We keep losing orders from people who build small assembly machines. They want an air-driven rodless slide that shuttles a gripper or pusher between two fixed end positions, 350 mm apart. They set them side by side at 35 mm pitch, so nothing may be wider than that. Keep it under 550 mm long, 42 mm high and 1.1 kg. It should push with 54 N at 6 bar, and carry 2 kg lying flat at 0.65 m/s or 0.5 kg at 1.2 m/s. When something jams, the tool face can see 650 N, sideways or straight down. No play you can feel at the tool, please, and each end position has to be the same whatever the pressure. A fitter must be able to trim it in the machine.

Air is dry and filtered, 2.5 to 8 bar, through M5 fittings. Some machines can only bring both hoses to one end. Rooms go up to 60 °C, with the odd chip about. It has to take our customers' existing bits: 4 mm round-slot switches, feet on two M4 screws per end (22 mm apart across, 14.5 mm in height), and tool plates on four holes in a line at 10 mm spacing, alternately M4 and M3, the M3 ones with 5 H7 centring sleeves.

Reckon on 1,500 a year, with other strokes to follow from the same tooling. I'd like the build cost under 230 euros. We're a small cylinder maker: our grinder only runs plain straight wheels, no profile dressing, and two fitters do all the assembly, so nothing that needs sorting or matching by hand.

# The design

Heights (z) are from the underside of the end caps. y runs rearward from the bore axis, which lies at z 13.5.

## Thrust and stopping settle the bore

With a fifth lost to friction, 54 N needs 68 N of thrust. At 0.6 N/mm² that is 113 mm², a 12 mm bore. A 10 mm bore gives 47 N before any friction. A 16 mm bore pushes 161 N at 8 bar, and over a 7 mm stopping stroke that alone is 1.13 J, all that a small absorber can take. The 12 mm bore pushes 90 N at 8 bar.

## Getting the force out within 35 by 42 mm

| Question | Chosen | What loses, and why |
|---|---|---|
| Coupling | slot, sealed from inside by a band | Magnets through a closed tube: a ring about 28 mm across must run clear all round, so the guide needs its own beam. With 15 mm for both, that passes 42 mm. |
| Guide | ball rail on the barrel | Two 8 mm shafts between the caps: 650 N sideways at mid-span bends them 3.5 mm with their ends held. The barrel, taken as a 15 x 29.4 block, bends about 0.13 mm. |
| Slot direction | 40° back from upright | Upright, it runs into the rail's foot (y -7.7 to 2.7). Straight back, a 5 mm arm that runs 0.5 mm behind the barrel makes the slide 35.2 mm wide. |
| Rail fixing | dovetail, rear lip rolled shut | M3 screws from above: 5.5 mm heads in the 6 mm web between the ball grooves' reliefs leave 0.25 mm a side. |
| End stop | hydraulic absorber and steel stop | Rubber with 2 mm of give must average about 315 N, and its rest position moves with pressure. |

A plain sliding guide also loses, because it needs running clearance.

## 650 N at the tool face

The tool face is 10.5 mm above the balls, so a side load brings 650 x 10.5 = 6.8 N m of roll. Four raceway blocks hang under the carriage, each with about eight 2 mm balls loaded. The side force is 650/16 = 41 N a ball. The roll, over the 10.2 mm between the rows, adds 42 N. Sharing is uneven, so I estimate 87 N on the worst ball.

The grinder can't dress an arc, so each groove flank is generated in straight passes. That raises the estimated contact stress to 3,600 MPa, close to the limit for steel of 55 HRC.

The two ends take 40 mm each, which leaves 120 mm of the length limit for the carriage. 65 mm holds two short circuits a side, and a 24 mm block is easier to mould straight than a long one.

The front blocks' tongues lie against one datum in the carriage. Two set screws push each rear block toward the rail until the play is gone, so nobody sorts balls by size.

## Driving the carriage without fighting its guide

Bore and rail can't be perfectly parallel. The yoke's boss, 14 mm long, sits in a 14.05 mm pocket under the carriage's rear leg. It has 0.3 mm free on each side and 0.5 mm above.

The push acts 17.6 mm off the bore axis, so 90 N tips the piston with 90 x 17.6/59 = 27 N at each end. A land on each piston head takes that.

## A band that dives under the yoke

The polyurethane band holds itself in the slot with two barbed ribs. A steel strip would need magnets along the slot. Between the piston seals, two ramps press the band 5 mm down and the piston's crowned backs lift it again. The dip runs on arcs of about 17.5 mm radius. The rib tops lie 1.6 mm from the band's middle layer, so they strain 1.6/17.5 = 9 %. Polyurethane bears that once; whether it does so at every stroke, at 60 °C, needs a fatigue test.

## Two end positions in steel

The piston is 75 mm long and each cap's spigot 8 mm. The barrel is therefore 350 + 75 + 16 + 2 = 443 mm, with 1 mm spare at each end. The carriage leg lands on a hardened sleeve on the absorber's nose, 14 mm inside the cap, with 1 mm of absorber stroke left.

Seven of the absorber's 8 mm are used: 1.3 x 7/8 = 1.14 J. With 0.13 kg moving, 2 kg at 0.65 m/s brings 0.45 J, and the air adds 90 N x 7 mm = 0.63 J. The total is 1.08 J, and 0.5 kg at 1.2 m/s comes to the same.

## Air and switches

Each cap has M5 ports. A 3 mm passage along the barrel joins the right cap's rear port to the left chamber, so moving one plug brings both hoses to the right end. That port faces rearward, though, and slides at 35 mm pitch leave only 5 mm between them. In such a row only the ports in the end faces have room for fittings, so the right cap's end face has a second port, for the passage. It lies 9.3 mm from the first; two fittings 8 mm across flats need 9.2 mm. A slanted drilling from the cap's top joins it to the rear port's gallery, and a plug shuts the drilling's mouth. The barrel's rear face has two grooves for switches, and each piston end holds a 4 x 10 mm magnet. The only cables on the slide are those of the customer's switches.

## Materials and processes

| Piece | Material | Process, and what it asks |
|---|---|---|
| Barrel | 6063-T6 | extruded and drawn, about 665 m a year; one section is cylinder, beam and air line |
| Rail | stainless 420 | milled, hardened, ground |
| Caps | 6061-T6 | milled from bar |
| Carriage | stainless 420 | milled from pre-hardened bar; seat and tool face ground |
| Raceway blocks | stainless 420 | metal injection moulded, ground; 6,000 a year carry the tool |
| Ball return cover, piston ends, band ramps | acetal | injection moulded, with draft |
| Yoke | 6061-T6 | extruded, boss and keyholes milled |
| Band | TPU | extruded, cut to length |
| Band clamps | stainless 304 | laser-cut, tapped |
| Stop sleeves | stainless 420 | turned, hardened |
| Wipers | NBR | die-cut |

Absorbers, lip seals, O-rings, balls, magnets, pins and screws are bought. The cost aim favours the extrusions and the moulded blocks over milling these shapes. The mass limit rules out a steel barrel, which would weigh about 1.5 kg.

## Assembly and service

1. Roll the rail into the barrel.
2. Fill the ball circuits through a hole in each block. A dowel in the carriage shuts it.
3. Build the piston on the yoke, set the carriage on its boss, and run both in together.
4. Take out the play.
5. Draw in the band and clamp its tails.
6. Set each absorber on its loose cap, then fit the caps.

A cap comes off with its absorber still set, and lays the band clamp bare. A notch at each end of the barrel lets a thin 10 mm spanner reach the lock nut.

## Check against the brief

| Target | Verdict |
|---|---|
| 350 mm travel | met |
| 54 N at 6 bar | to be tested; 68 N before friction |
| 2 kg at 0.65 m/s, 0.5 kg at 1.2 m/s | not shown: 1.08 of 1.14 J at 8 bar leaves 5 %, and the 1.14 J assumes even braking along the stroke. The absorber's maker must confirm it for 7 mm, or a stronger absorber is needed; the machine's throttles must hold the speed |
| 650 N at the tool face | missed sideways: it brings nearly twice the 3.5 N m of roll I would rate the guide for, and contact stress has little reserve. Straight down, to be tested |
| 35 x 42 x 550 mm | met: 30 x 37.5 x 495 |
| 1.1 kg | met: 0.98 kg |
| No play | to be tested after adjustment |
| Repeatable ends | steel on steel; to be tested |
| Trimming in the machine | to be tested: the spanner swings only about 34°, a neighbour at 35 mm pitch may be in its way, and each end can go outward by only 0.5 mm before the sleeve meets the lock nut |
| M5 fittings, feet, tool plates | met, with tool screws at most 4.5 mm deep; in a row at 35 mm pitch, the fittings go in the end faces, if the feet leave those ports open, which the customers' foot drawings have to show |
| Both hoses at one end | met where the slide's rear is free; in a row at 35 mm pitch, met only if the feet leave both ports in the right end face open |
| 2.5 to 8 bar | to be tested, for leaks at 8 bar and for smooth starting at 2.5 |
| Switches | to be tested; the field is weaker in the lower groove. The caps cover the grooves' ends, so a switch must drop in through the 3 mm opening or go in before the cap; if the customers' switches can't drop in, each groove needs its opening milled out to 4.2 mm over a switch's length, since a cut-out through the cap would run into the upper foot screw's hole |
| 60 °C, chips | to be tested. The slot has no outer cover; the ramps' noses only plough chips out |
| Other strokes | met: barrel, rail and band change length |
| 230 euros | not costed; prices and the two fitters' hours for 1,500 a year have to be worked out before release |
| Plain grinding wheels, no sorting | no sorting, thanks to the adjusting screws; a trial block and rail must show that straight passes give the grooves their shape |

Two hazards stay open. Without air the carriage is free to move; we have to ask the buyer whether the machines allow that. And only a tight press fit keeps each block dowel off the balls, 0.2 mm below it; it needs a shoulder or another positive stop before release.

## Too few balls

The model that follows doesn't have this change yet, and that holds up its release.

- **Guide:** twice as many loaded balls in each block bring the roll rating to 2 x 3.5 = 7 N m, against 6.8, a margin so thin that only a test with 650 N sideways can confirm it. The slide grows by about 33 mm, to 528, and by about 0.12 kg. That would bring it to 1.1 kg, and the absorbers to 1.13 of their 1.14 J, with nothing in hand. Where the carriage can lose weight, and whether the longer blocks mould straight, has to be worked out.

design.py (build123d, millimetres) builds the pieces and their assembly, and ends with product, the parts list, where each made piece names the folder of its shop programs. Its other words: bodies: what moves as one, the first standing still; joins: how the copies of a body hold; joints: a tree, each at 0 in the pose drawn; flexible: thin and springy; stops: copies that meet at the end of a range; followers: pushed along until they touch; order: each copy with the way it comes from, and how far; show: about six seconds of the product at work; stands: false if it is held, hung or bolted down; mounted: what a wall, door or bench holds; set: formed after fitting; bends: pressed aside as the other moves; in_place: wound, tied or threaded where it sits; carries: the load of its use; yearly: how many are made in a year; spec: the ratings, loads, sizes and flows of such a product; drives: what moves each axis; tools: tool points with their payload. Part 1 of 2:

FILE: design.py
"""Rodless pneumatic slide with a recirculating ball guide: 12 mm bore, 350 mm stroke, a shock absorber at each end."""

import math

from build123d import *


# Travel
stroke = 350
carriage_x = 168
bore_d, bore_z = 12, 13.5
bore_lead = 0.5  # for the seals

# Barrel
barrel_l, barrel_w, barrel_r = 443, 29.4, 0.5
foot_w, foot_h = 2.2, 3.9
front_h, ledge_y, ledge_z, riser_y, barrel_h = 19.7, -11.8, 20.3, -11.3, 24.5
shelf_z = 21.6
slot_angle = 40  # the slot leans back from upright, toward the carriage's leg
seat_angle = 34  # the band's seats leave the bore on tangents, this far either side of the slot
slot_w, slot_to, neck_r = 2.6, 7.65, 0.4  # the neck, its outer end measured from the bore's axis, and its round edges
mouth_w, mouth_to = 3.2, 11.7
track_w, track_from, track_to, track_l = 6, 8.5, 10.5, 4.2  # a T-slot in each end, for the band's clamp
passage_d, passage_y = 3, 10.5  # air to the far chamber
sensor_d, sensor_gap, sensor_y, sensor_zs = 4.2, 3, 12.2, (4.4, 18.4)  # for 4 mm round-slot (C-slot) switches
spanner_l, spanner_y, spanner_z, spanner_r = 5.5, 10, 17.5, 2  # a notch in each end of the shelf, for a thin spanner on the absorber's lock nut
chamber_w, chamber_h, chamber_r, chamber_at = 4.6, 10.5, 1.8, (-10.3, 10.2)  # evens the walls
cap_screws = [(-7.7, bore_z + 5.8), (7.7, bore_z - 5.8)]
cap_screw_l, barrel_thread_l = 20, 10
dowel_d, dowel_l, dowel_at, dowel_depth, dowel_core_d, dowel_core_depth = 3, 8, (-5, 4), 4.5, 2.8, 5.1
dowel_play, dowel_press = 0.03, 0.02

# Rail
rail_y, rail_l, rail_w, rail_top, rail_under = -4.5, barrel_l - 0.6, 10, 28.7, 24.8
dovetail_z, dovetail_us, dovetail_angle, dovetail_r, lip_r = 22.4, (-4.2, 8.2), 45, 0.6, 0.15  # u runs across from the middle of the rail
foot_land, foot_break = 1.05, 0.45
lip_roll, bead_w = 0.3, 2.4  # the dovetail's rear lip stands this far open, under a bead, until that is rolled flat
rail_lead, rail_lead_l = 0.8, 3  # both ends taper, for the wipers and balls
edge_break = 0.3

# Balls
ball_d, ball_u, ball_z = 2, 5.1, 27
groove_r, flank_to = 1.06, 57  # gothic arch, four contacts at 45 degrees; each flank runs out on a tangent
relief_w, relief_u = 1, 3  # room for the cover's retaining bar
circuit, ball_pitch, race_l, turn_r, channel_play = 23, 2.04, 18.6, 1.7, 0.1  # a full circuit has 1.2 to spare
arch_shift = (groove_r - ball_d / 2) * math.sqrt(0.5)
turn_u = ball_u + turn_r
channel_r = turn_r + ball_d / 2 + channel_play
island_r = turn_r - ball_d / 2 - channel_play
channel_floor, channel_roof = ball_z - ball_d / 2 - channel_play, ball_z + ball_d / 2 + channel_play

# Carriage
carriage_l, carriage_w, carriage_top, plate_z = 65, 30, 37.5, 33
leg_y, leg_z = 6.5, 25
block_x, block_screw_x, block_screw_u = 17, 5, 8
counterbore_d, counterbore_depth, block_screw_hole = 6, 3, 2.8
block_pin_d, block_pin_l, block_pin_u, block_pin_depth, block_pin_core_d, block_pin_core_depth = 2, 8, 8.55, 3.2, 1.8, 3.7
keyway_u, datum_u, datum_break, keyway_depth, adjustment = 2.8, 5.5, 0.25, 0.8, 0.25  # for the blocks' tongues; the rear one is wider by the adjustment
keyway_from, keyway_r = 4, 1.25  # the front keyway stops either side of the notch
adjuster_d, adjuster_l, adjuster_x, adjuster_z = 3, 8, 7, 31.4  # two set screws behind each rear block
notch_w, notch_l, notch_depth = 8, 6.5, 3.7
tool_xs, seat_xs, seat_d, seat_depth = (-15, 5), (-5, 15), 5, 1.3  # two M4, and two M3 under 5 H7 seats for centring sleeves; screws go 4.5 deep at most
cover_screw_x, cover_screw_hole, cover_thread_l = 25, 2.4, 3.1
boss_l, boss_w, boss_r, boss_y, boss_from, boss_to, boss_lead = 14, 6, 2.4, 10.75, 24.6, 30, 0.4
pocket_l, pocket_w, pocket_r, pocket_top = 14.05, 6.6, 2.2, 30.5  # tight along the travel, free across it

# Raceway block
lug_l, lug_slope, lug_z = 20.6, 1.4, 30
block_face_u, block_bottom, block_thread_l, cove_r = 5.3, 25.3, 3.2, 0.5
root_r, root_u = 0.6, 6.2  # the round root of the groove, which holds grease
crown, crown_l = 0.1, 1.5  # the groove opens toward both ends, so that a ball takes its load gradually
tongue_u, tongue_h, tongue_lead, corbel_z = 4.6, 0.7, 0.1, 31
fill_d, chute_w = 2.2, 2.4

# Ball return cover
cover_w, cover_z, cover_draft, cover_side_break, cover_end_break = 21, 25, 0.6, 0.7, 0.8
cover_wall, rail_play = 1.2, 0.3
cover_corner = 1  # the rear corners stand back from the stop sleeves, so that only the carriage lands on them
spine_w, spine_z, bridge_l, cross_wall = 6.2, 31.5, 8, 1
bar_u, bar_h, scoop_u, scoop_h = 3.2, 0.8, 4.7, 1.4  # the retaining bar in the rail's relief, and the scoops in its groove
cover_key_l, cover_key_play = 0.8, 0.05
wiper_x, wiper_t, wiper_w, wiper_press = 30.6, 1, 17, 0.05

# Caps
cap_l, cap_w, cap_h, cap_r, cap_break = 16, 30, 34.5, 1, 0.4
cap_bore_d, cap_bore_depth, cap_screw_hole = 8, 4.2, 4.5
port_thread_l, port_depth = 6.4, 8  # M5 air ports
mount_holes, mount_thread_l = [(-11, 5), (11, 19.5)], 6  # M4, for foot brackets
pin_holes, pin_hole_d, pin_hole_depth = [(-11, bore_z), (11, bore_z), (-1.5, 4.3), (-1.5, 25.3)], 2, 3
spigot_d, spigot_l, spigot_lead = 11.8, 8, 0.4
tail_room_r, tail_room_w, tail_room_angle, tail_room_depth = 7.55, 3.2, 24, 4  # for the band's tail
ring_bore, ring_cord, ring_x, ring_groove_w = 9.5, 1.5, 5.9, 2
small_ring_bore, small_ring_cord, small_ring_depth = 3, 1, 0.75
gallery_d, inlet_d, link_d, link_angle, link_l, stub_depth = 2.5, 3, 2, 30, 9.5, 10.5
end_port, riser_angle, riser_thread_l, riser_lead = (2.5, 22.5), 20, 7.6, 1  # the passage's port in the right cap's end face, and the slanted drilling that feeds it

# Shock absorbers
absorber_y, absorber_z, absorber_d, absorber_pitch = 9.5, 29, 8, 1
absorber_stroke, absorber_l, shank_d, shank_l, rod_d = 7, 36.5, 6.4, 8, 2.5
nose_d, nose_pitch, nose_l, pilot_d, pilot_l, nose_relief = 6, 0.75, 7.2, 5, 1.7, 1  # the nose's thread takes the stop sleeve
guide_l, plunger_d, plunger_l = 8.5, 5, 2.5
absorber_reserve = 1  # stroke that is left when the carriage lands on the sleeve
nut_af, nut_corners, nut_h, nut_turn = 10, 11, 3, 15
sleeve_d, sleeve_l, sleeve_af, sleeve_hex_l = 9, 10.5, 8, 6
stop_face_d, stop_recess_d, stop_recess_depth = 7, 5.5, 1.2
anvil_l, sleeve_hole, sleeve_thread_l = 3.5, 3, 5.6
stop_x = (stroke + carriage_l) / 2

# Sealing band; v runs across the slot and w up it, from the bore's axis
band_l, band_w, band_web, band_middle, band_top = 450, 5.4, 7, 6.9, 8.5  # threaded, a tail stands 2.6 out of each end of the barrel
rib_t, rib_play, barb, barb_land, rib_tip = 0.5, 0.1, 0.25, 0.1, 0.1
dip, dip_from, dip_to, band_play = 5, 12, 30, 0.2  # its way through the piston, between the ramps' soles and the piston's back
clamp_l, clamp_w, clamp_t, clamp_r, clamp_x = 5, 5.7, 1.9, 1, 218.9
clamp_screw_d, clamp_screw_l = 2, 4

# Yoke and piston
yoke_l, fork_r, fork_w, fork_gap, fork_bottom, blade_t, head_w, head_z = 24, 5.7, 10, 5.7, -4, 2.2, 6.6, 22.4
key_d, key_x, key_ws, key_neck, key_play = 2.8, 9.4, (7.1, 10.8), 1.7, 0.1
ramp_to, ramp_top, plough_l, plough_tip, end_play = 34, 12.2, 8, 0.5, 0.2
piston_d, web_t, piston_wall = 11.8, 5.4, 1.5
back_r, back_w, shoulder_slope = 5, 5.6, 3  # the piston's back is rounder than the band, and so clears its lips
land_lead, land_pocket_h = 0.6, 5.6
seal_from, seal_to, piston_face, seal_bore, seal_l, flange_d = 33, 36, 37.5, 7, 2.55, 9.4
pin_d, pin_l, pin_xs, pin_w, pin_wall, pin_slot = 2, 10, (2.6, 9.2), -2, 0.4, 0.24  # two to each end keep the piston rigid
magnet_d, magnet_l = 4, 10  # magnetised along the bore: 4.8 mT in the upper sensor groove, 3.3 in the lower
socket_d, socket_draft, stake_d, stake_t, collar_t = 4.2, 0.5, 3.2, 0.6, 0.8
socket_l = magnet_l + stake_t
socket_from = piston_face - socket_l - piston_wall

# Thread: pitch, tap drill
THREAD = {2: (0.4, 1.6), 2.5: (0.45, 2.05), 3: (0.5, 2.5), 4: (0.7, 3.3), 5: (0.8, 4.2), 6: (nose_pitch, 5.2), 8: (absorber_pitch, 7)}
DOWN = (Align.CENTER, Align.CENTER, Align.MAX)
in_slot = Pos(0, 0, bore_z) * Rot(-slot_angle, 0, 0)


def tan(degrees):
    return math.tan(math.radians(degrees))


def slanted(v, w):
    """y and z of a point that lies v across the slot and w up it."""
    s, c = math.sin(math.radians(slot_angle)), math.cos(math.radians(slot_angle))
    return v * c + w * s, bore_z - v * s + w * c


def up_to(v, z):
    """The point at height z on the line that runs up the slot, v from its middle."""
    y0, z0 = slanted(v, 0)
    return y0 + (z - z0) * tan(slot_angle), z


def both_sides(half):
    """A closed outline from its right half."""
    return [*half, *[(-a, b) for a, b in reversed(half)]]


def facing(at, normal):
    return Plane(origin=at, z_dir=normal).location


def sink(d, depth, lead_in=0):
    """A round hole at each active location."""
    Cylinder(d / 2, depth, align=DOWN, mode=Mode.SUBTRACT)
    if lead_in:
        Cone(d / 2, d / 2 + lead_in, lead_in, align=DOWN, mode=Mode.SUBTRACT)


def drill_depth(d, length):
    """How deep the core hole under a blind thread goes."""
    return round(length + 1.6 * THREAD[d][0] + 0.05, 1)


def tapped(d, length, depth=None):
    """A blind thread and its core hole at each active location."""
    sink(d, length)
    sink(THREAD[d][1], depth or drill_depth(d, length))


def flank(degrees, grow=0):
    """Depth and height, from the balls' centre, of a point on a groove's upper flank."""
    r, angle = groove_r + grow, math.radians(degrees)
    return r * math.cos(angle) - arch_shift, r * math.sin(angle) - arch_shift


def gothic_arch(side, grow=0):
    """A ball groove on that side of the balls: -1 in the rail, 1 in a block."""
    edge = flank(flank_to, grow)
    mouth = (-channel_play, edge[1] + (edge[0] + channel_play) / tan(flank_to))
    apex = flank(math.degrees(math.asin(arch_shift / (groove_r + grow))), grow)
    upper, lower = ([(ball_u + side * depth, ball_z + way * height) for depth, height in (apex, flank(45, grow), edge, mouth)] for way in (1, -1))
    with BuildSketch() as arch:
        with BuildLine():
            ThreePointArc(*upper[:3])
            ThreePointArc(*lower[:3])
            Polyline(upper[2], upper[3], lower[3], lower[2])
        make_face()
    return arch.sketch


def arch_centres(side):
    """u and z of the centres of a groove's lower and upper flank."""
    return [(ball_u - side * arch_shift, ball_z + way * arch_shift) for way in (1, -1)]


def dovetail_at(z):
    """u of the dovetail's front and rear flank."""
    inset = (z - dovetail_z) / tan(dovetail_angle)
    return dovetail_us[0] + inset, dovetail_us[1] - inset


def band_seat(v):
    return v, bore_d / 2 / math.cos(math.radians(seat_angle)) - v * tan(seat_angle)


def bore_section(top):
    """The bore and the slot up to top, in v and w: the band's seats, the neck, and the mouth."""
    half = [band_seat(bore_d / 2 * math.sin(math.radians(seat_angle))), band_seat(slot_w / 2), (slot_w / 2, slot_to),
            (mouth_w / 2, slot_to + (mouth_w - slot_w) / 2), (mouth_w / 2, top)]
    with BuildSketch() as bore:
        with BuildLine():
            Polyline(*both_sides(half))
            ThreePointArc(half[0], (0, -bore_d / 2), (-half[0][0], half[0][1]))
        make_face()
        fillet([v for v in bore.vertices() if bore_d / 2 < v.Y < top - 0.1], neck_r)
    return bore.sketch


def barrel_section(lip_open=0, slot_top=mouth_to + 1):
    """The dovetail's rear lip is extruded open, and rolled down on the rail's foot."""
    half = barrel_w / 2
    brow_y, brow_z = slanted(-mouth_w / 2, mouth_to)
    crest = (brow_y - (barrel_h - brow_z) / tan(slot_angle), barrel_h)
    (front_lip, rear_lip), (front, rear) = ([rail_y + u for u in dovetail_at(z)] for z in (barrel_h, dovetail_z))
    with BuildSketch() as section:
        Polygon((foot_w - half, 0), (half, 0), (half, shelf_z), up_to(mouth_w / 2, shelf_z), slanted(mouth_w / 2, mouth_to), (brow_y, brow_z), crest,
                (rear_lip + lip_open, barrel_h), (rear + lip_open, dovetail_z), (front, dovetail_z), (front_lip, barrel_h),
                (riser_y, barrel_h), (ledge_y, ledge_z), (-half, front_h), (-half, foot_h), align=None)
        fillet([v for v in section.vertices() if v.X < riser_y + 0.1 or v.X > half - 0.1 or v.Y < 0.1], barrel_r)
        for z, radius in ((dovetail_z, dovetail_r), (barrel_h, lip_r)):
            fillet([v for v in section.vertices() if front - 0.1 < v.X < rear + lip_open + 0.1 and abs(v.Y - z) < 0.01], radius)
        if lip_open:
            with Locations((rear, barrel_h)):
                Trapezoid(bead_w, lip_open, 45, align=(Align.CENTER, Align.MIN))
        with Locations(Location((0, bore_z), -slot_angle)):
            add(bore_section(slot_top), mode=Mode.SUBTRACT)
        with Locations((passage_y, bore_z)):
            Circle(passage_d / 2, mode=Mode.SUBTRACT)
        with Locations(chamber_at):
            RectangleRounded(chamber_w, chamber_h, chamber_r, mode=Mode.SUBTRACT)
        with Locations([(sensor_y, z) for z in sensor_zs]):
            Circle(sensor_d / 2, mode=Mode.SUBTRACT)
            Rectangle(sensor_d, sensor_gap, align=(Align.MIN, Align.CENTER), mode=Mode.SUBTRACT)
    return section.sketch


def barrel_body(lip_open):
    with BuildPart() as barrel:
        extrude(Plane.YZ * barrel_section(lip_open), amount=barrel_l / 2, both=True)
        with BuildSketch(Plane(in_slot * Pos(0, 0, track_from))), Locations((barrel_l / 2, 0), (-barrel_l / 2, 0)):
            SlotCenterToCenter(2 * track_l, track_w)
        extrude(amount=track_to - track_from, mode=Mode.SUBTRACT)
        with BuildSketch(Plane.XY.offset(spanner_z)), Locations([(end * barrel_l / 2, barrel_w / 2) for end in (1, -1)]):
            RectangleRounded(2 * spanner_l, barrel_w - 2 * spanner_y, spanner_r)
        extrude(amount=barrel_h - spanner_z, mode=Mode.SUBTRACT)
        for end in (1, -1):
            with Locations([facing((end * barrel_l / 2, y, z), (end, 0, 0)) for y, z in cap_screws]):
                tapped(4, barrel_thread_l)
            with Locations(facing((end * barrel_l / 2, *dowel_at), (end, 0, 0))):
                sink(dowel_d + dowel_play, dowel_depth, edge_break)
            with Locations(facing((end * barrel_l / 2, 0, bore_z), (end, 0, 0))):
                Cone(bore_d / 2 - bore_lead, bore_d / 2 + bore_lead, 2 * bore_lead, align=DOWN, mode=Mode.SUBTRACT)
    return barrel.part


def make_barrel():
    return barrel_body(0)


def make_rail():
    """Its dovetail foot lies in the barrel, so that no screw breaks its top, and reaches out behind, where the roller gets at the lip."""
    half, land_z = rail_w / 2, dovetail_z + foot_land * tan(dovetail_angle)
    front, rear = dovetail_at(land_z)
    with BuildPart() as rail:
        with BuildSketch(Plane.YZ):
            Polygon((front + foot_break, dovetail_z), (rear - foot_break, dovetail_z), (rear, dovetail_z + foot_break), (rear, land_z),
                    (dovetail_at(barrel_h)[1], barrel_h), (half, barrel_h), (half, rail_top), (-half, rail_top), (-half, rail_under),
                    (dovetail_at(rail_under)[0], rail_under), (front, land_z), (front, dovetail_z + foot_break), align=None)
            for groove in (gothic_arch(-1), gothic_arch(-1).mirror(Plane.YZ)):
                add(groove, mode=Mode.SUBTRACT)
            with Locations((half, ball_z), (-half, ball_z)):
                Rectangle(rail_w - 2 * relief_u, relief_w, mode=Mode.SUBTRACT)
        extrude(amount=rail_l / 2, both=True)
        chamfer(rail.edges().group_by(Axis.Z)[-1], edge_break)
        with BuildSketch(Plane.XY.offset(barrel_h)):
            Polygon((rail_l / 2 - rail_lead_l, half), (rail_l / 2, half - rail_lead), (rail_l / 2, half), align=None)
            mirror(about=Plane.XZ)
            mirror(about=Plane.YZ)
        extrude(amount=rail_top - barrel_h, dir=(0, 0, 1), mode=Mode.SUBTRACT)
    return rail.part


def link_way():
    """The slanted drilling from the barrel's passage to the right cap's rear port."""
    return math.cos(math.radians(link_angle)), -math.sin(math.radians(link_angle)), 0


def tail_room():
    """A short arc round the spigot."""
    with BuildSketch() as room:
        with BuildLine(mode=Mode.PRIVATE) as middle:
            CenterArc((0, bore_z), tail_room_r, 90 - slot_angle - tail_room_angle, 2 * tail_room_angle)
        SlotArc(middle.edge(), tail_room_w)
    return room.sketch


def cap(rear_depth):
    """A cap with its inner face on x = 0 and its outer face toward +x; the rear port's gallery goes rear_depth in."""
    r, root = spigot_d / 2, ring_bore / 2
    near, far = -ring_x + ring_groove_w / 2, -ring_x - ring_groove_w / 2
    with BuildPart() as part:
        with BuildSketch(Plane.YZ), Locations((0, cap_h / 2)):
            RectangleRounded(cap_w, cap_h, cap_r)
        extrude(amount=cap_l)
        chamfer(part.edges().group_by(Axis.X)[-1], cap_break)
        with BuildSketch(Plane.XY.offset(bore_z)):
            Polygon((0, 0), (0, r), (near, r), (near, root), (far, root), (far, r), (spigot_lead - spigot_l, r), (-spigot_l, r - spigot_lead), (-spigot_l, 0), align=None)
        revolve(axis=Axis((0, 0, bore_z), (1, 0, 0)))
        extrude(Plane.YZ * tail_room(), amount=tail_room_depth, dir=(1, 0, 0), mode=Mode.SUBTRACT)
        outer = lambda places: [facing((cap_l, y, z), (1, 0, 0)) for y, z in places]
        with Locations(outer(cap_screws)):
            sink(cap_screw_hole, cap_l)
            sink(cap_bore_d, cap_bore_depth, edge_break)
        with Locations(outer(mount_holes)):
            tapped(4, mount_thread_l)
        with Locations(outer(pin_holes)):
            sink(pin_hole_d, pin_hole_depth)
        with Locations(outer([(absorber_y, absorber_z)])):
            sink(absorber_d, cap_l)
        with Locations(outer([(0, bore_z)])):
            tapped(5, port_thread_l, port_depth)
            sink(inlet_d, cap_l + spigot_l)
        for side, depth in ((-1, cap_w / 2), (1, rear_depth)):
            with Locations(facing((cap_l / 2, side * cap_w / 2, bore_z), (0, side, 0))):
                tapped(5, port_thread_l, port_depth)
                sink(gallery_d, depth)
        with Locations(facing((0, *dowel_at), (-1, 0, 0))):
            sink(dowel_d - dowel_press, dowel_depth, edge_break)
            sink(dowel_core_d, dowel_core_depth)
        with Locations(facing((0, passage_y, bore_z), (-1, 0, 0))):
            sink(small_ring_bore + 2 * small_ring_cord, small_ring_depth)
        with Locations(facing((0, passage_y + small_ring_depth * tan(link_angle), bore_z), -Vector(link_way()))):
            sink(link_d, link_l)
    return part.part


def riser_way():
    """Up the slanted drilling in the right cap."""
    return 0, -math.sin(math.radians(riser_angle)), math.cos(math.radians(riser_angle))


def riser_at(z):
    """y and z of that drilling at height z; it runs from the cap's top through the passage's end port to the rear port's gallery."""
    return end_port[0] - (z - end_port[1]) * tan(riser_angle), z


def make_right_cap():
    """Its rear port ends blind, and reaches only the barrel's passage, as does the second port in its end face."""
    with BuildPart() as right:
        add(cap(stub_depth))
        with Locations(facing((cap_l, *end_port), (1, 0, 0))):
            tapped(5, port_thread_l, port_depth)
        with Locations(facing((cap_l / 2, *riser_at(cap_h + riser_lead)), riser_way())):
            tapped(5, riser_thread_l)
            sink(gallery_d, (cap_h + riser_lead - bore_z) / math.cos(math.radians(riser_angle)))
    return right.part


def make_left_cap():
    """Its rear gallery runs on to the middle, and joins the barrel's passage to the far chamber."""
    with BuildPart() as left:
        add(cap(cap_w / 2))
        mirror(about=Plane.YZ, mode=Mode.REPLACE)
    return left.part


def block_screw_places():
    return [(end * block_x + way * block_screw_x, rail_y + side * block_screw_u) for side in (-1, 1) for end in (-1, 1) for way in (-1, 1)]


def block_pin_places():
    return [(end * block_x, rail_y + side * block_pin_u) for side in (-1, 1) for end in (-1, 1)]


def adjuster_xs():
    return [end * block_x + way * adjuster_x for end in (-1, 1) for way in (-1, 1)]


def keyways():
    """From and to in y. The outer wall of the front one is the datum of both front blocks."""
    return [(rail_y - datum_u, rail_y - keyway_u), (rail_y + keyway_u, rail_y + datum_u + adjustment)]


def make_carriage():
    """The tool plate. Its rear leg takes the yoke's boss from below, holds the guide's adjusting screws, and meets the absorbers."""
    half, thick = carriage_w / 2, carriage_top - plate_z
    (front_from, front_to), (rear_from, rear_to) = keyways()
    with BuildPart() as carriage:
        with BuildSketch(Plane.YZ):
            Polygon((edge_break - half, plate_z), (leg_y, plate_z), (leg_y, leg_z), (half, leg_z), (half, carriage_top), (-half, carriage_top), (-half, plate_z + edge_break), align=None)
            with Locations((rear_from, plate_z)):
                Rectangle(rear_to - rear_from, keyway_depth, align=Align.MIN, mode=Mode.SUBTRACT)
        extrude(amount=carriage_l / 2, both=True)
        chamfer(carriage.edges().group_by(Axis.Z)[-1], edge_break)
        # the front keyway, with its edge broken
        for grow, depth, taper in ((0, keyway_depth, 0), (datum_break, datum_break, 45)):
            with BuildSketch(Plane.XY.offset(plate_z)), Locations([(end * carriage_l / 2, (front_from + front_to) / 2) for end in (-1, 1)]):
                RectangleRounded(carriage_l - 2 * (keyway_from - grow), front_to - front_from + 2 * grow, keyway_r + grow)
            extrude(amount=depth, taper=taper, mode=Mode.SUBTRACT)
        # counterbores: the front row is open to the edge
        with BuildSketch(Plane.XY.offset(carriage_top)):
            with Locations([(x, y) for x, y in block_screw_places() if y > rail_y]):
                Circle(counterbore_d / 2)
            with Locations([(x, -half) for x, y in block_screw_places() if y < rail_y]):
                SlotCenterToCenter(2 * (half + rail_y - block_screw_u), counterbore_d, rotation=90)
        extrude(amount=-counterbore_depth, mode=Mode.SUBTRACT)
        with Locations([(x, y, carriage_top) for x, y in block_screw_places()]):
            sink(block_screw_hole, thick)
        # a notch in the middle of each long edge
        with BuildSketch(Plane.XY.offset(carriage_top)), Locations((0, -half), (0, half)):
            SlotOverall(2 * notch_l, notch_w, rotation=90)
        extrude(amount=-notch_depth, mode=Mode.SUBTRACT)
        with Locations([(x, rail_y, carriage_top) for x in tool_xs]):
            sink(4, thick)
        with Locations([(x, rail_y, carriage_top) for x in seat_xs]):
            sink(3, thick)
            sink(seat_d, seat_depth, edge_break)
        with Locations([facing((x, y, plate_z), (0, 0, -1)) for x, y in block_pin_places()]):
            sink(block_pin_d, block_pin_depth, edge_break)
            sink(block_pin_core_d, block_pin_core_depth)
        with Locations([facing((x, half, adjuster_z), (0, 1, 0)) for x in adjuster_xs()]):
            sink(adjuster_d, half - leg_y)
        with Locations([facing((end * cover_screw_x, rail_y, plate_z), (0, 0, -1)) for end in (-1, 1)]):
            tapped(2, cover_thread_l)
        with BuildSketch(Plane.XY.offset(leg_z)), Locations((0, boss_y)):
            RectangleRounded(pocket_l, pocket_w, pocket_r)
        extrude(amount=pocket_top - leg_z, mode=Mode.SUBTRACT)
        chamfer(carriage.faces().sort_by(Axis.Z)[0].inner_wires()[0].edges(), edge_break)
    return carriage.part


def lug_outline(play=0, top=plate_z):
    foot = lug_l / 2 - lug_slope + play
    with BuildSketch() as lug:
        Polygon(*both_sides([(foot, lug_z - play), (foot + lug_slope * (top - lug_z) / (plate_z - lug_z), top)]), align=None)
    return lug.sketch


def block_groove(stock):
    """The raceway, straight in the middle and opening toward both ends; stock stays on the straight part, to be ground."""
    straight = race_l / 2 - crown_l * (1 + stock / crown)
    with BuildPart() as groove:
        extrude(Plane.YZ * gothic_arch(1, -stock), amount=straight, both=True)
        for end in (1, -1):
            loft([Plane.YZ.offset(end * x) * gothic_arch(1, grow) for x, grow in ((straight, -stock), (race_l / 2, crown))], ruled=True)
    return groove.part


def block_blank(stock=0):
    """A raceway block before its holes; stock stays on its groove, seat and tongue. The balls circle the island under its roof."""
    roof_r, back_u, seat_z, top = channel_r - channel_play, turn_u + island_r, plate_z + stock, plate_z + tongue_h
    with BuildPart() as block:
        with BuildSketch(Plane.XY.offset(channel_roof)), Locations((0, turn_u)):
            SlotCenterToCenter(race_l, 2 * roof_r)
        extrude(amount=top - channel_roof)
        # the seat, and the tongue on its corbel over the rail
        with BuildSketch(Plane.YZ):
            Polygon((block_face_u, channel_roof), (cover_w, channel_roof), (cover_w, seat_z), (datum_u + stock, seat_z), (datum_u + stock, top - tongue_lead - stock),
                    (datum_u - tongue_lead, top), (tongue_u, top), (tongue_u, corbel_z + block_face_u - tongue_u), (block_face_u, corbel_z), align=None)
        extrude(amount=race_l, both=True, mode=Mode.INTERSECT)
        extrude(Plane.XZ.offset(-turn_u) * lug_outline(top=seat_z), amount=turn_u - cover_w / 2)
        with BuildSketch(Plane.XY.offset(block_bottom)), Locations((0, turn_u)):
            SlotCenterToCenter(race_l, 2 * island_r)
            Rectangle(race_l, turn_u - block_face_u, align=(Align.CENTER, Align.MAX))
        extrude(amount=channel_roof - block_bottom)
        # cove behind the island
        with BuildSketch(Plane.YZ):
            with Locations((back_u, channel_roof)):
                Rectangle(cove_r, cove_r, align=(Align.MIN, Align.MAX))
            with Locations((back_u + cove_r, channel_roof - cove_r)):
                Circle(cove_r, mode=Mode.SUBTRACT)
        extrude(amount=race_l / 2, both=True)
        add(block_groove(stock), mode=Mode.SUBTRACT)
        with BuildSketch(Plane.YZ), Locations((root_u - root_r, ball_z)):
            Circle(root_r)
        extrude(amount=race_l / 2, both=True, mode=Mode.SUBTRACT)
        # chute from the filling hole to the return track
        with Locations((0, back_u, lug_z)):
            Box(chute_w, cover_w / 2 - back_u, lug_z - ball_z, align=(Align.CENTER, Align.MIN, Align.MAX), mode=Mode.SUBTRACT)
    return block.part


def make_raceway_block():
    """The balls thrust a front block's tongue against the carriage's datum, and a rear block against its adjusting screws; two screws take the tipping.
    The circuit is filled through the hole in the middle, which the carriage's dowel then shuts."""
    with BuildPart() as block:
        add(block_blank())
        with Locations([(way * block_screw_x, block_screw_u, plate_z) for way in (-1, 1)]):
            tapped(2.5, block_thread_l)
        with Locations((0, block_pin_u, plate_z)):
            sink(fill_d, plate_z - lug_z, edge_break)
    return block.part


def cover_windows():
    """Openings over the retaining bars and scoops."""
    start, end = bridge_l / 2, wiper_x - cross_wall
    with BuildPart() as windows:
        with BuildSketch(Plane.XY.offset(ball_z)), GridLocations(start + end, spine_w / 2 + block_face_u + channel_play, 2, 2):
            Rectangle(end - start, block_face_u + channel_play - spine_w / 2)
        extrude(amount=plate_z - ball_z, taper=-cover_draft)
    return windows.part


def cover_pockets():
    """The ball channels and all other pockets in the top of the ball return cover."""
    blocks = [Pos(end * block_x, 0) for end in (-1, 1)]
    with BuildPart() as rear:
        with BuildSketch(Plane.XY.offset(channel_floor)), Locations(blocks), Locations((0, turn_u)):
            SlotCenterToCenter(race_l, 2 * channel_r)
        extrude(amount=plate_z - channel_floor, taper=-cover_draft)
        with BuildSketch(Plane.XY.offset(cover_z)), Locations(blocks), Locations((0, turn_u)):
            SlotCenterToCenter(race_l, 2 * (island_r + channel_play))
            Rectangle(race_l + 2 * channel_play, turn_r, align=(Align.CENTER, Align.MAX))
        extrude(amount=channel_floor - cover_z)
        for place in blocks:
            extrude(place * Plane.XZ.offset(-turn_u).location * lug_outline(channel_play), amount=turn_u - cover_w / 2)
        # coring between the two circuits
        with BuildSketch(Plane.XY.offset(cover_z + cover_wall)), Locations((0, (block_face_u + cover_w / 2) / 2)):
            RectangleRounded(bridge_l - 0.4, cover_w / 2 - block_face_u - 2 * cover_wall, 0.6)
        extrude(amount=plate_z - cover_z - cover_wall, taper=-cover_draft)
    with BuildPart() as pockets:
        add(rear.part)
        mirror(about=Plane.XZ)
        with BuildSketch(Plane.XY.offset(channel_floor)), GridLocations(2 * wiper_x + wiper_t, 0, 2, 1):
            Rectangle(wiper_t, wiper_w)
        extrude(amount=plate_z - channel_floor, taper=-cover_draft)
        with Locations([(end * cover_screw_x, 0, plate_z) for end in (-1, 1)]):
            Cylinder(cover_screw_hole / 2, plate_z - spine_z, align=DOWN)
    return pockets.part


def scoop_section():
    """The retaining bar, which runs in the rail's relief, and the scoop behind it, which fills the rail's groove."""
    half = [(bar_u, bar_h / 2), (scoop_u - (scoop_h - bar_h) / 2, bar_h / 2), (scoop_u, scoop_h / 2), (ball_u + ball_d / 4, scoop_h / 2)]
    with BuildSketch() as section:
        Polygon(*[(u, ball_z - h) for u, h in half], *[(u, ball_z + h) for u, h in reversed(half)], align=None)
        mirror(about=Plane.YZ)
    return section.sketch


def make_ball_return_cover():
    """A tray under the plate, keyed into its keyways: floor and outer wall of the four ball circuits, and the wipers' pockets.
    Each wall runs unbroken round its circuit: it meets the loaded row on a tangent, and goes on beside it as a bar that keeps the balls in off the rail."""
    tunnel_w, inner_x = rail_w + 2 * rail_play, wiper_x - cross_wall
    with BuildPart() as cover:
        with BuildSketch(Plane.XY.offset(plate_z)) as outline:
            Rectangle(carriage_l, cover_w)
            chamfer(outline.vertices().group_by(Axis.Y)[-1], cover_corner)
        extrude(amount=cover_z - plate_z, taper=cover_draft)
        chamfer(cover.edges().group_by(Axis.Z)[0].filter_by(Axis.Y), cover_end_break)
        chamfer(cover.edges().group_by(Axis.Z)[0].filter_by(Axis.X), cover_side_break)
        # tunnel for the rail: low at the end walls, high under the spine
        for length, top in ((carriage_l + 2, rail_top + rail_play), (2 * inner_x, spine_z)):
            with BuildSketch(Plane.XY.offset(cover_z)):
                Rectangle(length, tunnel_w + 0.1)
            extrude(amount=top - cover_z, taper=cover_draft, mode=Mode.SUBTRACT)
        add(cover_windows(), mode=Mode.SUBTRACT)
        for end in (1, -1):
            extrude(Plane.YZ.offset(end * bridge_l / 2) * scoop_section(), amount=inner_x - bridge_l / 2, dir=(end, 0, 0))
        add(cover_pockets(), mode=Mode.SUBTRACT)
        with BuildSketch(Plane.XY.offset(plate_z)), GridLocations(carriage_l - cover_key_l, keyway_u + datum_u, 2, 2):
            Rectangle(cover_key_l, datum_u - keyway_u - 2 * cover_key_play)
        extrude(amount=tongue_h, taper=5 * cover_draft)
    return cover.part


def wiper_outline():
    lip, top = rail_w / 2 - wiper_press, rail_top - wiper_press
    tongue = [flank(degrees, wiper_press) for degrees in (30, 45, flank_to)]
    with BuildSketch() as wiper:
        Polygon(*both_sides([(wiper_w / 2, plate_z), (wiper_w / 2, channel_floor), (lip, channel_floor),
                             *[(ball_u - depth, ball_z - height) for depth, height in reversed(tongue)], *[(ball_u - depth, ball_z + height) for depth, height in tongue],
                             (lip, channel_roof), (lip, top - edge_break), (lip - edge_break, top)])[::-1], align=None)
    return wiper.sketch


def make_wiper():
    with BuildPart() as wiper:
        extrude(wiper_outline(), amount=wiper_t, dir=(0, 0, 1))
    return wiper.part


# Lengths in ball pitches: half a straight, and a turn
half_row, one_turn = race_l / 2 / ball_pitch, math.pi / 2 / math.asin(ball_pitch / 2 / turn_r)
ball_numbers = range(-(circuit // 2), circuit // 2 + 1)


def on_circuit(pitches):
    """x and u, about a block's middle, of the point that lies so many ball pitches from the filling hole."""
    way, run = math.copysign(1, pitches), abs(pitches)
    angle = math.pi * min(max(run - half_row, 0), one_turn) / one_turn
    straight = min(run, half_row) - max(run - half_row - one_turn, 0)
    return way * (straight * ball_pitch + turn_r * math.sin(angle)), turn_u + turn_r * math.cos(angle)


def band_curve(w):
    """Where the band's layer w leaves the yoke, turns over and reaches the slot, on the +x side of the piston."""
    lean = 2 * math.atan(dip / (dip_to - dip_from))
    out = w - band_middle
    return (dip_from, w - dip), ((dip_from + dip_to) / 2 - out * math.sin(lean), band_middle - dip / 2 + out * math.cos(lean)), (dip_to, w)


def under_band(w):
    """All that lies under the band's layer w, along one half of the piston."""
    low, turn, high = band_curve(w)
    with BuildSketch() as under:
        with BuildLine():
            TangentArc(low, turn, tangent=(1, 0))
            TangentArc(high, turn, tangent=(-1, 0))
            Polyline(low, (0, low[1]), (0, -bore_d), (high[0], -bore_d), high)
        make_face()
    return under.sketch


def band_section():
    """Two lips that taper to 0.05 and lie on the seats whatever their width, and two ribs that bend in to let their barbs through the slot's neck."""
    tip, outer = (band_w / 2, math.sqrt(bore_d**2 - band_w**2) / 2), slot_w / 2 - rib_play
    inner = outer - rib_t
    half = [tip, band_seat(band_w / 2), band_seat(outer), (outer, slot_to), (outer + barb, slot_to + barb), (outer + barb, slot_to + barb + barb_land),
            (outer - rib_tip, band_top), (inner + rib_tip, band_top), (inner, band_top - rib_tip), (inner, band_web + band_play), (inner - band_play, band_web)]
    with BuildSketch() as section:
        with BuildLine():
            Polyline(*both_sides(half))
            ThreePointArc(tip, (0, bore_d / 2), (-tip[0], tip[1]))
        make_face()
    return section.sketch


def band_way(to):
    """The way of the band's middle layer, from under the yoke up into the slot."""
    low, turn, high = band_curve(band_middle)
    with BuildLine(Plane.XZ) as way:
        Line((0, low[1]), low)
        TangentArc(low, turn, tangent=(1, 0))
        TangentArc(high, turn, tangent=(-1, 0))
        Line(high, (to, band_middle))
    return way.wire()


def make_sealing_band():
    """Polyurethane of 55 Shore D, extruded straight and drawn relaxed, like the other seals.
    Wherever the piston stands, its ramps press the band 5 down along band_way, under the yoke, and its back lays it in the slot again."""
    with BuildPart() as band:
        extrude(Plane.YZ * band_section(), amount=band_l / 2, both=True)
    return band.part


def make_band_clamp():
    """A nut in the barrel's T-slot. Its set screw goes down between the band's ribs and squeezes them against the neck, so it holds with the cap off."""
    with BuildPart() as clamp:
        with BuildSketch():
            RectangleRounded(clamp_l, clamp_w, clamp_r)
            Circle(clamp_screw_d / 2, mode=Mode.SUBTRACT)
        extrude(amount=clamp_t)
    return clamp.part


def yoke_section(top):
    """The yoke's extrusion, upright as in the product, with its head as high as top."""
    front, rear = boss_y - head_w / 2, boss_y + head_w / 2
    blade_y, blade_z = slanted(-blade_t / 2, fork_r - 1)
    with BuildSketch() as section:
        with Locations(Location((0, bore_z), -slot_angle)):
            Circle(fork_r)
            with Locations((0, fork_bottom)):
                Rectangle(fork_w, bore_d, align=(Align.CENTER, Align.MIN), mode=Mode.INTERSECT)
            with Locations((0, band_top - dip + band_play)):
                RectangleRounded(fork_gap, bore_d, 0.5, align=(Align.CENTER, Align.MAX), mode=Mode.SUBTRACT)
        Polygon(slanted(blade_t / 2, fork_r - 1), up_to(blade_t / 2, head_z), (rear, head_z), (rear, top), (front, top),
                (front, blade_z + (front - blade_y) / tan(slot_angle)), (blade_y, blade_z), align=None)
    return section.sketch


def make_yoke():
    with BuildPart() as yoke:
        extrude(Plane.YZ * yoke_section(boss_from), amount=yoke_l / 2, both=True)
        with BuildSketch(Plane.XY.offset(boss_from)), Locations((0, boss_y)):
            RectangleRounded(boss_l, boss_w, boss_r)
        extrude(amount=boss_to - boss_from)
        chamfer(yoke.edges().group_by(Axis.Z)[-1], boss_lead)
        with BuildSketch(Plane(in_slot * Plane.XZ.location)):
            for end in (-1, 1):
                with Locations([(end * x, pin_w) for x in pin_xs]):
                    Circle(pin_d / 2)
                with Locations([(end * key_x, w) for w in key_ws]):
                    Circle(key_d / 2)
                with Locations([(end * yoke_l / 2, w) for w in key_ws]):
                    Rectangle(yoke_l - 2 * key_x, key_neck)
        extrude(amount=fork_r, both=True, mode=Mode.SUBTRACT)
    return yoke.part


def make_band_ramp():
    """Runs in the slot ahead of the yoke: its nose ploughs chips up off the band, and its sole presses the band down.
    Its two knobs lie in the yoke's keyholes, and the slot keeps them there."""
    root, sole = yoke_l / 2 + end_play, band_top + band_play
    with BuildPart() as ramp:
        with BuildSketch(Plane.XZ):
            Polygon((root, 0), (dip_to, 0), (dip_to, sole), (ramp_to, sole), (ramp_to, sole + plough_tip), (ramp_to - plough_l, ramp_top), (root, ramp_top), align=None)
            add(under_band(sole), mode=Mode.SUBTRACT)
            with Locations([(key_x, w) for w in key_ws]):
                Circle((key_d - key_play) / 2)
                Rectangle(root - key_x, key_neck - 2 * key_play, align=(Align.MIN, Align.CENTER))
        extrude(amount=blade_t / 2, both=True)
    return ramp.part


def socket_mouth():
    return socket_d / 2 + socket_l * tan(socket_draft)


def magnet_socket():
    """The hollow in the piston's face."""
    with BuildPart() as core:
        with Locations(facing((piston_face, 0, 0), (1, 0, 0))):
            Cone(socket_d / 2, socket_mouth(), socket_l, align=DOWN)
    return core.part


def band_room_edge():
    """w of the piston's shoulders, beside the band's lips."""
    return bore_d / 2 - band_play - back_r + math.sqrt(back_r**2 - back_w**2 / 4)


def band_room():
    """What the band's way takes off the piston. The crowned back that it leaves lifts the band by its middle, between the ribs."""
    edge, out = band_room_edge(), bore_d / 2 + 1
    half = [(back_w / 2, edge), (out, edge - (out - back_w / 2) * tan(shoulder_slope)), (out, bore_d)]
    with BuildPart() as room:
        with BuildSketch(Plane.YZ.shift_origin((0, 0, -dip))):
            with BuildLine():
                Polyline(*both_sides(half))
                ThreePointArc(half[0], (0, bore_d / 2 - band_play), (-back_w / 2, edge))
            make_face()
        sweep(path=band_way(seal_from + 1))
    return room.part


def piston_coring():
    """Three pockets in each side of the piston's web: one between the pins, and two with a rib between them."""
    start, roof = dip_from, band_room_edge() - piston_wall
    with BuildSketch() as coring:
        add(under_band(roof))
        with Locations((start, -roof)):
            Rectangle(socket_from - 0.3 - start, bore_d, align=(Align.MIN, Align.MIN), mode=Mode.INTERSECT)
        with Locations((band_curve(roof)[1][0], 0)):
            Rectangle(piston_wall, bore_d, mode=Mode.SUBTRACT)
        with Locations((sum(pin_xs) / 2, -dip / 2)):
            Rectangle(pin_xs[1] - pin_xs[0] - 2.2 * pin_d, 2 * roof - dip)
        fillet(coring.vertices(), 0.6)
    return coring.sketch


def piston_body():
    """The head's land bears on the barrel either side of the band, and so takes the yoke's tipping couple."""
    r, root, rim = piston_d / 2, seal_bore / 2, flange_d / 2
    with BuildPart() as piston:
        # web
        with BuildSketch(Plane.YZ.offset(end_play)):
            Circle(r)
            Rectangle(web_t, bore_d, mode=Mode.INTERSECT)
        extrude(amount=socket_from + piston_wall - end_play)
        for side in (-1, 1):
            extrude(Plane.XZ.offset(side * piston_wall / 2) * piston_coring(), amount=web_t / 2, dir=(0, -side, 0), mode=Mode.SUBTRACT)
        # head: guide land round the magnet, seal groove and flange, with draft on their faces
        with BuildSketch():
            Polygon((socket_from, 0), (socket_from + 0.1, r - land_lead), (socket_from + 0.1 + land_lead, r), (seal_from - 0.1, r), (seal_from, root), (seal_to, root), (seal_to + 0.1, rim),
                    (piston_face - 0.6, rim), (piston_face - 0.1, rim - 0.5), (piston_face, socket_mouth() + collar_t), (piston_face, 0), align=None)
        revolve(axis=Axis.X)
        add(band_room(), mode=Mode.SUBTRACT)
        # a pocket in each side of the land
        with BuildSketch(Plane.YZ.offset(socket_from + piston_wall)):
            Rectangle(bore_d, land_pocket_h)
            Circle(socket_d / 2 + piston_wall, mode=Mode.SUBTRACT)
        extrude(amount=seal_from - socket_from - 2 * piston_wall, mode=Mode.SUBTRACT)
        add(magnet_socket(), mode=Mode.SUBTRACT)
        with BuildSketch(Plane.XZ), Locations([(x, pin_w) for x in pin_xs]):
            Circle(pin_d / 2)
        extrude(amount=web_t, both=True, mode=Mode.SUBTRACT)
    return piston.part


def make_piston_end():
    """A collar on its face is staked over the magnet."""
    with BuildPart() as piston:
        add(piston_body())
        with BuildSketch(Plane.YZ.offset(piston_face)):
            Circle(socket_mouth() + collar_t / 2)
            Circle(stake_d / 2, mode=Mode.SUBTRACT)
        extrude(amount=-stake_t)
    return piston.part


def turned(profile):
    """A round piece from its half section, (radius, z)."""
    with BuildPart() as piece:
        with BuildSketch(Plane.XZ):
            Polygon(*profile, align=None)
        revolve(axis=Axis.Z)
    return piece.part


def sleeve_outside():
    """The stop sleeve's outline from its stop face, on z = 0, to its mouth."""
    r, face = sleeve_d / 2, stop_face_d / 2
    return [(face, 0), (r, (r - face) * tan(30)), (r, sleeve_l - edge_break), (r - edge_break, sleeve_l)]


def make_stop_sleeve():
    """Screwed home on the absorber's nose; the carriage lands on its rim before the absorber or the piston bottoms."""
    with BuildPart() as sleeve:
        add(turned([(0, 0), *sleeve_outside(), (0, sleeve_l)]))
        with BuildSketch():
            Circle(sleeve_d)
            RegularPolygon(sleeve_af / 2, 6, major_radius=False, mode=Mode.SUBTRACT)
        extrude(amount=sleeve_hex_l, mode=Mode.SUBTRACT)
        with Locations((0, 0, sleeve_l)):
            tapped(nose_d, sleeve_thread_l, sleeve_l - anvil_l)
            sink(sleeve_hole, sleeve_l)
        with Locations(facing((0, 0, 0), (0, 0, -1))):
            sink(stop_recess_d, stop_recess_depth)
    return sleeve.part


def make_absorber_body():
    r, shank, thread_to = absorber_d / 2, shank_d / 2, absorber_l - shank_l
    bore, guide, floor = plunger_d / 2 + 0.05, rod_d / 2 + 0.03, guide_l + plunger_l + absorber_stroke + absorber_reserve
    room = [(0, floor), (bore, floor), (bore, guide_l), (guide, guide_l), (guide, 0)]
    pilot, relief = pilot_d / 2, nose_l - nose_relief
    nose = [(pilot - edge_break, 0), (pilot, edge_break), (pilot, pilot_l), (nose_d / 2, pilot_l + edge_break), (nose_d / 2, relief), (pilot, relief), (pilot, nose_l)]
    return turned([*room, *nose, (r - edge_break, nose_l), (r, nose_l + edge_break), (r, thread_to - 0.6), (shank, thread_to),
                   (shank, absorber_l - 0.4), (shank - 0.4, absorber_l), (0, absorber_l)])


def make_absorber_rod():
    r, tip = rod_d / 2, -anvil_l - absorber_stroke
    return turned([(0, tip), (r - 0.2, tip), (r, tip + 0.2), (r, guide_l), (plunger_d / 2, guide_l), (plunger_d / 2, guide_l + plunger_l), (0, guide_l + plunger_l)])


def make_lock_nut():
    flat, corner = nut_af / 2, nut_corners / 2
    with BuildPart() as nut:
        with BuildSketch():
            RegularPolygon(flat, 6, major_radius=False)
        extrude(amount=nut_h)
        bevel = (corner - flat) * tan(30)
        add(turned([(absorber_d / 2, 0), (flat - 0.1, 0), (corner, bevel), (corner, nut_h - bevel), (flat - 0.1, nut_h), (absorber_d / 2, nut_h)]), mode=Mode.INTERSECT)
    return nut.part


def make_lip_seal():
    """U-cup with its lips toward +z; the outer one is drawn 0.15 into the bore."""
    root, r = seal_bore / 2, bore_d / 2
    return turned([(root, 0), (r - 0.3, 0), (r - 0.3, 1), (r + 0.15, seal_l - 0.3), (r - 0.35, seal_l), (r - 1.1, 1.2), (root + 0.9, 1.2), (root + 0.6, seal_l), (root, seal_l)])


def hex_socket(key, depth):
    with BuildPart() as socket:
        with BuildSketch():
            RegularPolygon(key / 2, 6, major_radius=False)
        extrude(amount=-depth)
    return socket.part


def make_socket_screw(d, length, head_d, key):
    with BuildPart() as screw:
        add(turned([(0, -length), (0.38 * d, -length), (d / 2, 0.12 * d - length), (d / 2, 0), (head_d / 2, 0), (head_d / 2, 0.9 * d), (head_d / 2 - 0.09 * d, d), (0, d)]))
        with Locations((0, 0, d)):
            add(hex_socket(key, 0.55 * d), mode=Mode.SUBTRACT)
    return screw.part


def make_set_screw(d, length, key):
    with BuildPart() as screw:
        add(turned([(0, -length), (0.38 * d, -length), (d / 2, 0.12 * d - length), (d / 2, 0), (0, 0)]))
        add(hex_socket(key, 0.39 * length), mode=Mode.SUBTRACT)
    return screw.part


def make_rod(d, length, end):
    """A dowel pin or a magnet, with broken ends."""
    return turned([(0, 0), (d / 2 - end, 0), (d / 2, end), (d / 2, length - end), (d / 2 - end, length), (0, length)])


def make_spring_pin():
    """As fitted; its slot lies in the line of the larger load, up the barrel's slot."""
    r = pin_d / 2
    with BuildPart() as pin:
        add(turned([(r - pin_wall, 0), (r - pin_wall / 2, 0), (r, 0.45), (r, pin_l - 0.45), (r - pin_wall / 2, pin_l), (r - pin_wall, pin_l)]))
        Box(pin_slot, pin_d, pin_l, align=(Align.CENTER, Align.MIN, Align.MIN), mode=Mode.SUBTRACT)
    return pin.part


def make_o_ring(bore, cord):
    with BuildPart() as ring:
        Torus((bore + cord) / 2, cord / 2)
    return ring.part


def make_ball():
    with BuildPart() as ball:
        Sphere(ball_d / 2)
    return ball.part


# Places
ENDS = (1, -1)
face_x, port_x, outer_x = barrel_l / 2, (barrel_l + cap_l) / 2, barrel_l / 2 + cap_l
on_carriage = Pos(carriage_x, 0, 0)
on_guide = Pos(carriage_x, rail_y, 0)
halves = [Rot(0, 0, 0), Rot(0, 0, 180)]
piston_ends = [on_carriage * in_slot * half for half in halves]
block_places = [on_guide * half * Pos(end * block_x, 0, 0) for half in halves for end in ENDS]


def outward(end, x, y, z):
    """A place whose z axis points along the barrel, away from its middle."""
    return Location(Plane((end * x, y, z), x_dir=(0, 1, 0), z_dir=(end, 0, 0)))

if __name__ == "__main__":
    block, ball, wiper, adjuster = make_raceway_block(), make_ball(), make_wiper(), make_set_screw(adjuster_d, adjuster_l, 1.5)
    piston_end, ramp, seal, clamp = make_piston_end(), make_band_ramp(), make_lip_seal(), make_band_clamp()
    body, rod, sleeve, nut = make_absorber_body(), make_absorber_rod(), make_stop_sleeve(), make_lock_nut()
    cap_screw, block_screw, cover_screw = make_socket_screw(4, cap_screw_l, 7, 3), make_socket_screw(2.5, 4, 4.5, 2), make_socket_screw(2, 4, 3.8, 1.5)
    plug, clamp_screw = make_set_screw(5, 5, 2.5), make_set_screw(clamp_screw_d, clamp_screw_l, 0.9)
    dowel, block_pin, pin, magnet = make_rod(dowel_d, dowel_l, 0.3), make_rod(block_pin_d + dowel_press, block_pin_l, 0.15), make_spring_pin(), make_rod(magnet_d, magnet_l, 0.2)
    ring, small_ring = make_o_ring(ring_bore, ring_cord), make_o_ring(small_ring_bore, small_ring_cord)
    assembly = Compound(children=[
        Location() * make_barrel(),  # Barrel-1
        Pos(0, rail_y, 0) * make_rail(),  # Rail-1
        Pos(face_x, 0, 0) * make_right_cap(),  # Right cap-1
        Pos(-face_x, 0, 0) * make_left_cap(),  # Left cap-1
        *[outward(end, outer_x - cap_bore_depth, y, z) * cap_screw for end in ENDS for y, z in cap_screws],  # Cap screw
        *[outward(end, face_x - dowel_l / 2, *dowel_at) * dowel for end in ENDS],  # Cap dowel
        *[outward(end, face_x - ring_x, 0, bore_z) * ring for end in ENDS],  # Bore O ring
        *[outward(end, face_x + small_ring_depth / 2, passage_y, bore_z) * small_ring for end in ENDS],  # Passage O ring
        *[outward(end, outer_x, 0, bore_z) * plug for end in ENDS],  # Port plug
        *[facing((end * port_x, cap_w / 2, bore_z), (0, 1, 0)) * plug for end in ENDS],  # Port plug
        *[facing((outer_x, *end_port), (1, 0, 0)) * plug, facing((port_x, *riser_at(cap_h - riser_lead)), riser_way()) * plug],  # Port plug
        in_slot * make_sealing_band(),  # Sealing band-1
        *[in_slot * Pos(end * clamp_x, 0, track_to - clamp_t) * clamp for end in ENDS],  # Band clamp
        *[in_slot * Pos(end * clamp_x, 0, band_web + clamp_screw_l) * clamp_screw for end in ENDS],  # Clamp screw
        *[outward(end, stop_x + anvil_l, absorber_y, absorber_z) * body for end in ENDS],  # Absorber body
        *[outward(end, stop_x + anvil_l, absorber_y, absorber_z) * rod for end in ENDS],  # Absorber rod
        *[outward(end, face_x - nut_h, absorber_y, absorber_z) * Rot(0, 0, nut_turn) * nut for end in ENDS],  # Lock nut
        *[outward(end, stop_x, absorber_y, absorber_z) * sleeve for end in ENDS],  # Stop sleeve
        on_carriage * make_carriage(),  # Carriage-1
        *[place * block for place in block_places],  # Raceway block
        *[on_carriage * Pos(x, y, plate_z + block_pin_depth - block_pin_l) * block_pin for x, y in block_pin_places()],  # Block dowel
        *[on_carriage * Pos(x, y, carriage_top - counterbore_depth) * block_screw for x, y in block_screw_places()],  # Block screw
        *[on_guide * facing((x, cover_w / 2 + adjuster_l, adjuster_z), (0, 1, 0)) * adjuster for x in adjuster_xs()],  # Adjusting screw
        *[place * Pos(*on_circuit(k), ball_z) * ball for place in block_places for k in ball_numbers],  # Ball
        on_guide * make_ball_return_cover(),  # Ball return cover-1
        *[on_guide * Pos(end * cover_screw_x, 0, spine_z) * Rot(180, 0, 0) * cover_screw for end in ENDS],  # Cover screw
        *[on_guide * outward(1, wiper_x, 0, 0) * wiper, on_guide * outward(1, -wiper_x - wiper_t, 0, 0) * wiper],  # Wiper
        on_carriage * make_yoke(),  # Yoke-1
        *[place * piston_end for place in piston_ends],  # Piston end
        *[place * ramp for place in piston_ends],  # Band ramp
        *[place * outward(1, seal_from, 0, 0) * seal for place in piston_ends],  # Lip seal
        *[place * Pos(x, pin_l / 2, pin_w) * Rot(90, 0, 0) * pin for place in piston_ends for x in pin_xs],  # Piston pin
        *[place * outward(1, piston_face - socket_l, 0, 0) * magnet for place in piston_ends],  # Magnet
    ])


def copies(name, count):
    return [f"{name}-{k + 1}" for k in range(count)]


def thread(male, d, start, end):
    return {"male": male, "d": d, "pitch": THREAD[d][0], "from": [0, 0, start], "to": [0, 0, end]}


def absorber_seat(end):
    return {"male": False, "d": absorber_d, "pitch": absorber_pitch, "from": [0, absorber_y, absorber_z], "to": [end * cap_l, absorber_y, absorber_z]}


def put(names, way, travel):
    return {"put": names, "from": list(way), "travel": travel}


def each_end(name, travel):
    """One copy at each end of the barrel, from outside."""
    return [put([f"{name}-{k + 1}"], (end, 0, 0), travel) for k, end in enumerate(ENDS)]


balls = copies("Ball", len(block_places) * circuit)
slot_up, slot_across = [0, slanted(0, 1)[0], slanted(0, 1)[1] - bore_z], [0, slanted(1, 0)[0], slanted(1, 0)[1] - bore_z]
slot_down = [-a for a in slot_up]
right_stop, left_stop = stroke / 2 - carriage_x, -stroke / 2 - carriage_x
absorber = f"hydraulic shock absorber M8x1 with threaded nose, self-adjusting, {absorber_stroke + absorber_reserve} mm stroke, 1.3 J"
piston_parts = ["Yoke-1", *copies("Piston end", 2), *copies("Band ramp", 2), *copies("Lip seal", 2)]
moving = ["Carriage-1", *copies("Raceway block", 4), *copies("Block dowel", 4), *copies("Block screw", 8), *balls, "Ball return cover-1", *copies("Cover screw", 2),
          *copies("Adjusting screw", 4), *copies("Wiper", 2), *piston_parts, *copies("Piston pin", 4), *copies("Magnet", 2)]


def ball_steps():
    """The balls go down the filling holes and on round the closed channels, the farthest first."""
    steps, corners = [], [half_row + one_turn * k / 8 for k in range(8, -1, -1)]
    for k in sorted(ball_numbers, key=abs, reverse=True):
        points = [on_circuit(math.copysign(run, k)) for run in (abs(k), *[c for c in corners if c < abs(k)], 0)]
        for blocks, way in (((0, 1), 1), ((2, 3), -1)):
            moves = [[way * (x1 - x0), way * (u1 - u0), 0] for (x0, u0), (x1, u1) in zip(points, points[1:]) if k]
            steps.append({"put": [balls[b * circuit + ball_numbers.index(k)] for b in blocks], "path": [*moves, [0, 0, 10]]})
    return steps


# Supply: dry air at 2.5 to 8 bar from the machine's 5/2 valve, to the M5 port in the front of each cap; 0.28 litres of free air a stroke at 6 bar.
# With the right cap's rear plug moved to the left cap's front port, both hoses come to the right end. Nothing on the slide is electric.
# In a row at 35 mm pitch, both hoses go in the right cap's end face, and the two plugs from there shut the front ports.
# The cap, block, cover, adjusting and clamp screws and the stop sleeves are set with threadlocker.
product = {
    "name": "Rodless pneumatic slide 12 x 350 with ball guide and shock absorbers",
    "yearly": 1500,
    "pieces": {
        "Barrel": {"folder": "barrel", "material": "aluminium 6063-T6", "finish": "anodised aluminium", "set": True},
        "Rail": {"folder": "rail", "material": "stainless steel 420", "finish": "stainless steel"},
        "Right cap": {"folder": "right_cap", "material": "aluminium 6061-T6", "finish": "anodised aluminium", "threads": [absorber_seat(1)]},
        "Left cap": {"folder": "left_cap", "material": "aluminium 6061-T6", "finish": "anodised aluminium", "threads": [absorber_seat(-1)]},
        "Carriage": {"folder": "carriage", "material": "stainless steel 420", "finish": "stainless steel"},
        "Raceway block": {"folder": "raceway_block", "material": "stainless steel 420", "finish": "stainless steel"},
        "Ball return cover": {"folder": "ball_return_cover", "material": "acetal (POM)", "finish": "black plastic"},
        "Wiper": {"folder": "wiper", "material": "rubber NBR", "finish": "black rubber"},
        "Yoke": {"folder": "yoke", "material": "aluminium 6061-T6", "finish": "anodised aluminium"},
        "Piston end": {"folder": "piston_end", "material": "acetal (POM)", "finish": "white plastic", "set": True},
        "Band ramp": {"folder": "band_ramp", "material": "acetal (POM)", "finish": "white plastic"},
        "Sealing band": {"folder": "sealing_band", "material": "TPU", "finish": "grey plastic"},
        "Band clamp": {"folder": "band_clamp", "material": "stainless steel 304", "finish": "stainless steel"},
        "Stop sleeve": {"folder": "stop_sleeve", "material": "stainless steel 420", "finish": "stainless steel", "threads": [thread(False, nose_d, sleeve_l, sleeve_l - sleeve_thread_l)]},
        "Absorber body": {"bought": absorber, "material": "steel", "finish": "zinc steel", "grams": 10,
                          "threads": [thread(True, nose_d, pilot_l, nose_l - nose_relief), thread(True, absorber_d, nose_l, absorber_l - shank_l)]},
        "Absorber rod": {"bought": absorber, "material": "stainless steel", "finish": "chrome", "grams": 1},
        "Lock nut": {"bought": "thin hexagon nut M8x1, 10 across flats, 3 thick", "material": "steel", "finish": "zinc steel", "grams": 1.1, "threads": [thread(False, absorber_d, 0, nut_h)]},
        "Lip seal": {"bought": "pneumatic piston lip seal 12 x 7 x 2.55, polyurethane U-cup, 10 bar", "material": "TPU", "finish": "blue plastic", "grams": 0.2},
        "Bore O ring": {"bought": f"ORING {ring_bore}x{ring_cord}"},
        "Passage O ring": {"bought": f"ORING {small_ring_bore}x{small_ring_cord}"},
        "Cap screw": {"bought": f"ISO4762 M4x{cap_screw_l}", "finish": "zinc steel"},
        "Block screw": {"bought": "ISO4762 M2.5x4", "finish": "zinc steel"},  # class 12.9
        "Cover screw": {"bought": "ISO4762 M2x4", "finish": "zinc steel"},
        "Adjusting screw": {"bought": f"ISO4026 M{adjuster_d}x{adjuster_l}"},
        "Port plug": {"bought": "ISO4026 M5x5", "finish": "zinc steel"},  # set with thread sealant
        "Clamp screw": {"bought": f"ISO4026 M{clamp_screw_d}x{clamp_screw_l}"},
        "Cap dowel": {"bought": f"ISO2338 {dowel_d}x{dowel_l}"},
        "Block dowel": {"bought": f"hardened oversize dowel pin {block_pin_d + dowel_press} m6 x {block_pin_l}, steel", "material": "hardened steel, 60 HRC", "finish": "ground steel", "grams": 0.2},  # only its fit in the H7 hole keeps it off the balls
        "Piston pin": {"bought": f"slotted spring pin ISO 8752 {pin_d} x {pin_l}, heavy duty, 2.82 kN", "material": "spring steel", "finish": "oiled spring steel", "grams": 0.146, "flexible": True},
        "Magnet": {"bought": f"MAGNET {magnet_d}x{magnet_l}"},
        "Ball": {"bought": f"BALL {ball_d}"},  # grade 10, one lot to a carriage
    },
    "bodies": {
        "frame": ["Barrel-1"],
        "carriage": moving,
        "right rod": ["Absorber rod-1"],
        "left rod": ["Absorber rod-2"],
    },
    "joins": [
        ["Rail-1", "Barrel-1", "crimp"],
        ["Cap dowel-1", "Right cap-1", "press"],
        ["Cap dowel-2", "Left cap-1", "press"],
        *[[name, "Carriage-1", "press"] for name in copies("Block dowel", 4)],
        *[[name, "Yoke-1", "press"] for name in copies("Piston pin", 4)],
        *[[f"Piston end-{k}", f"Magnet-{k}", "stake"] for k in (1, 2)],
    ],
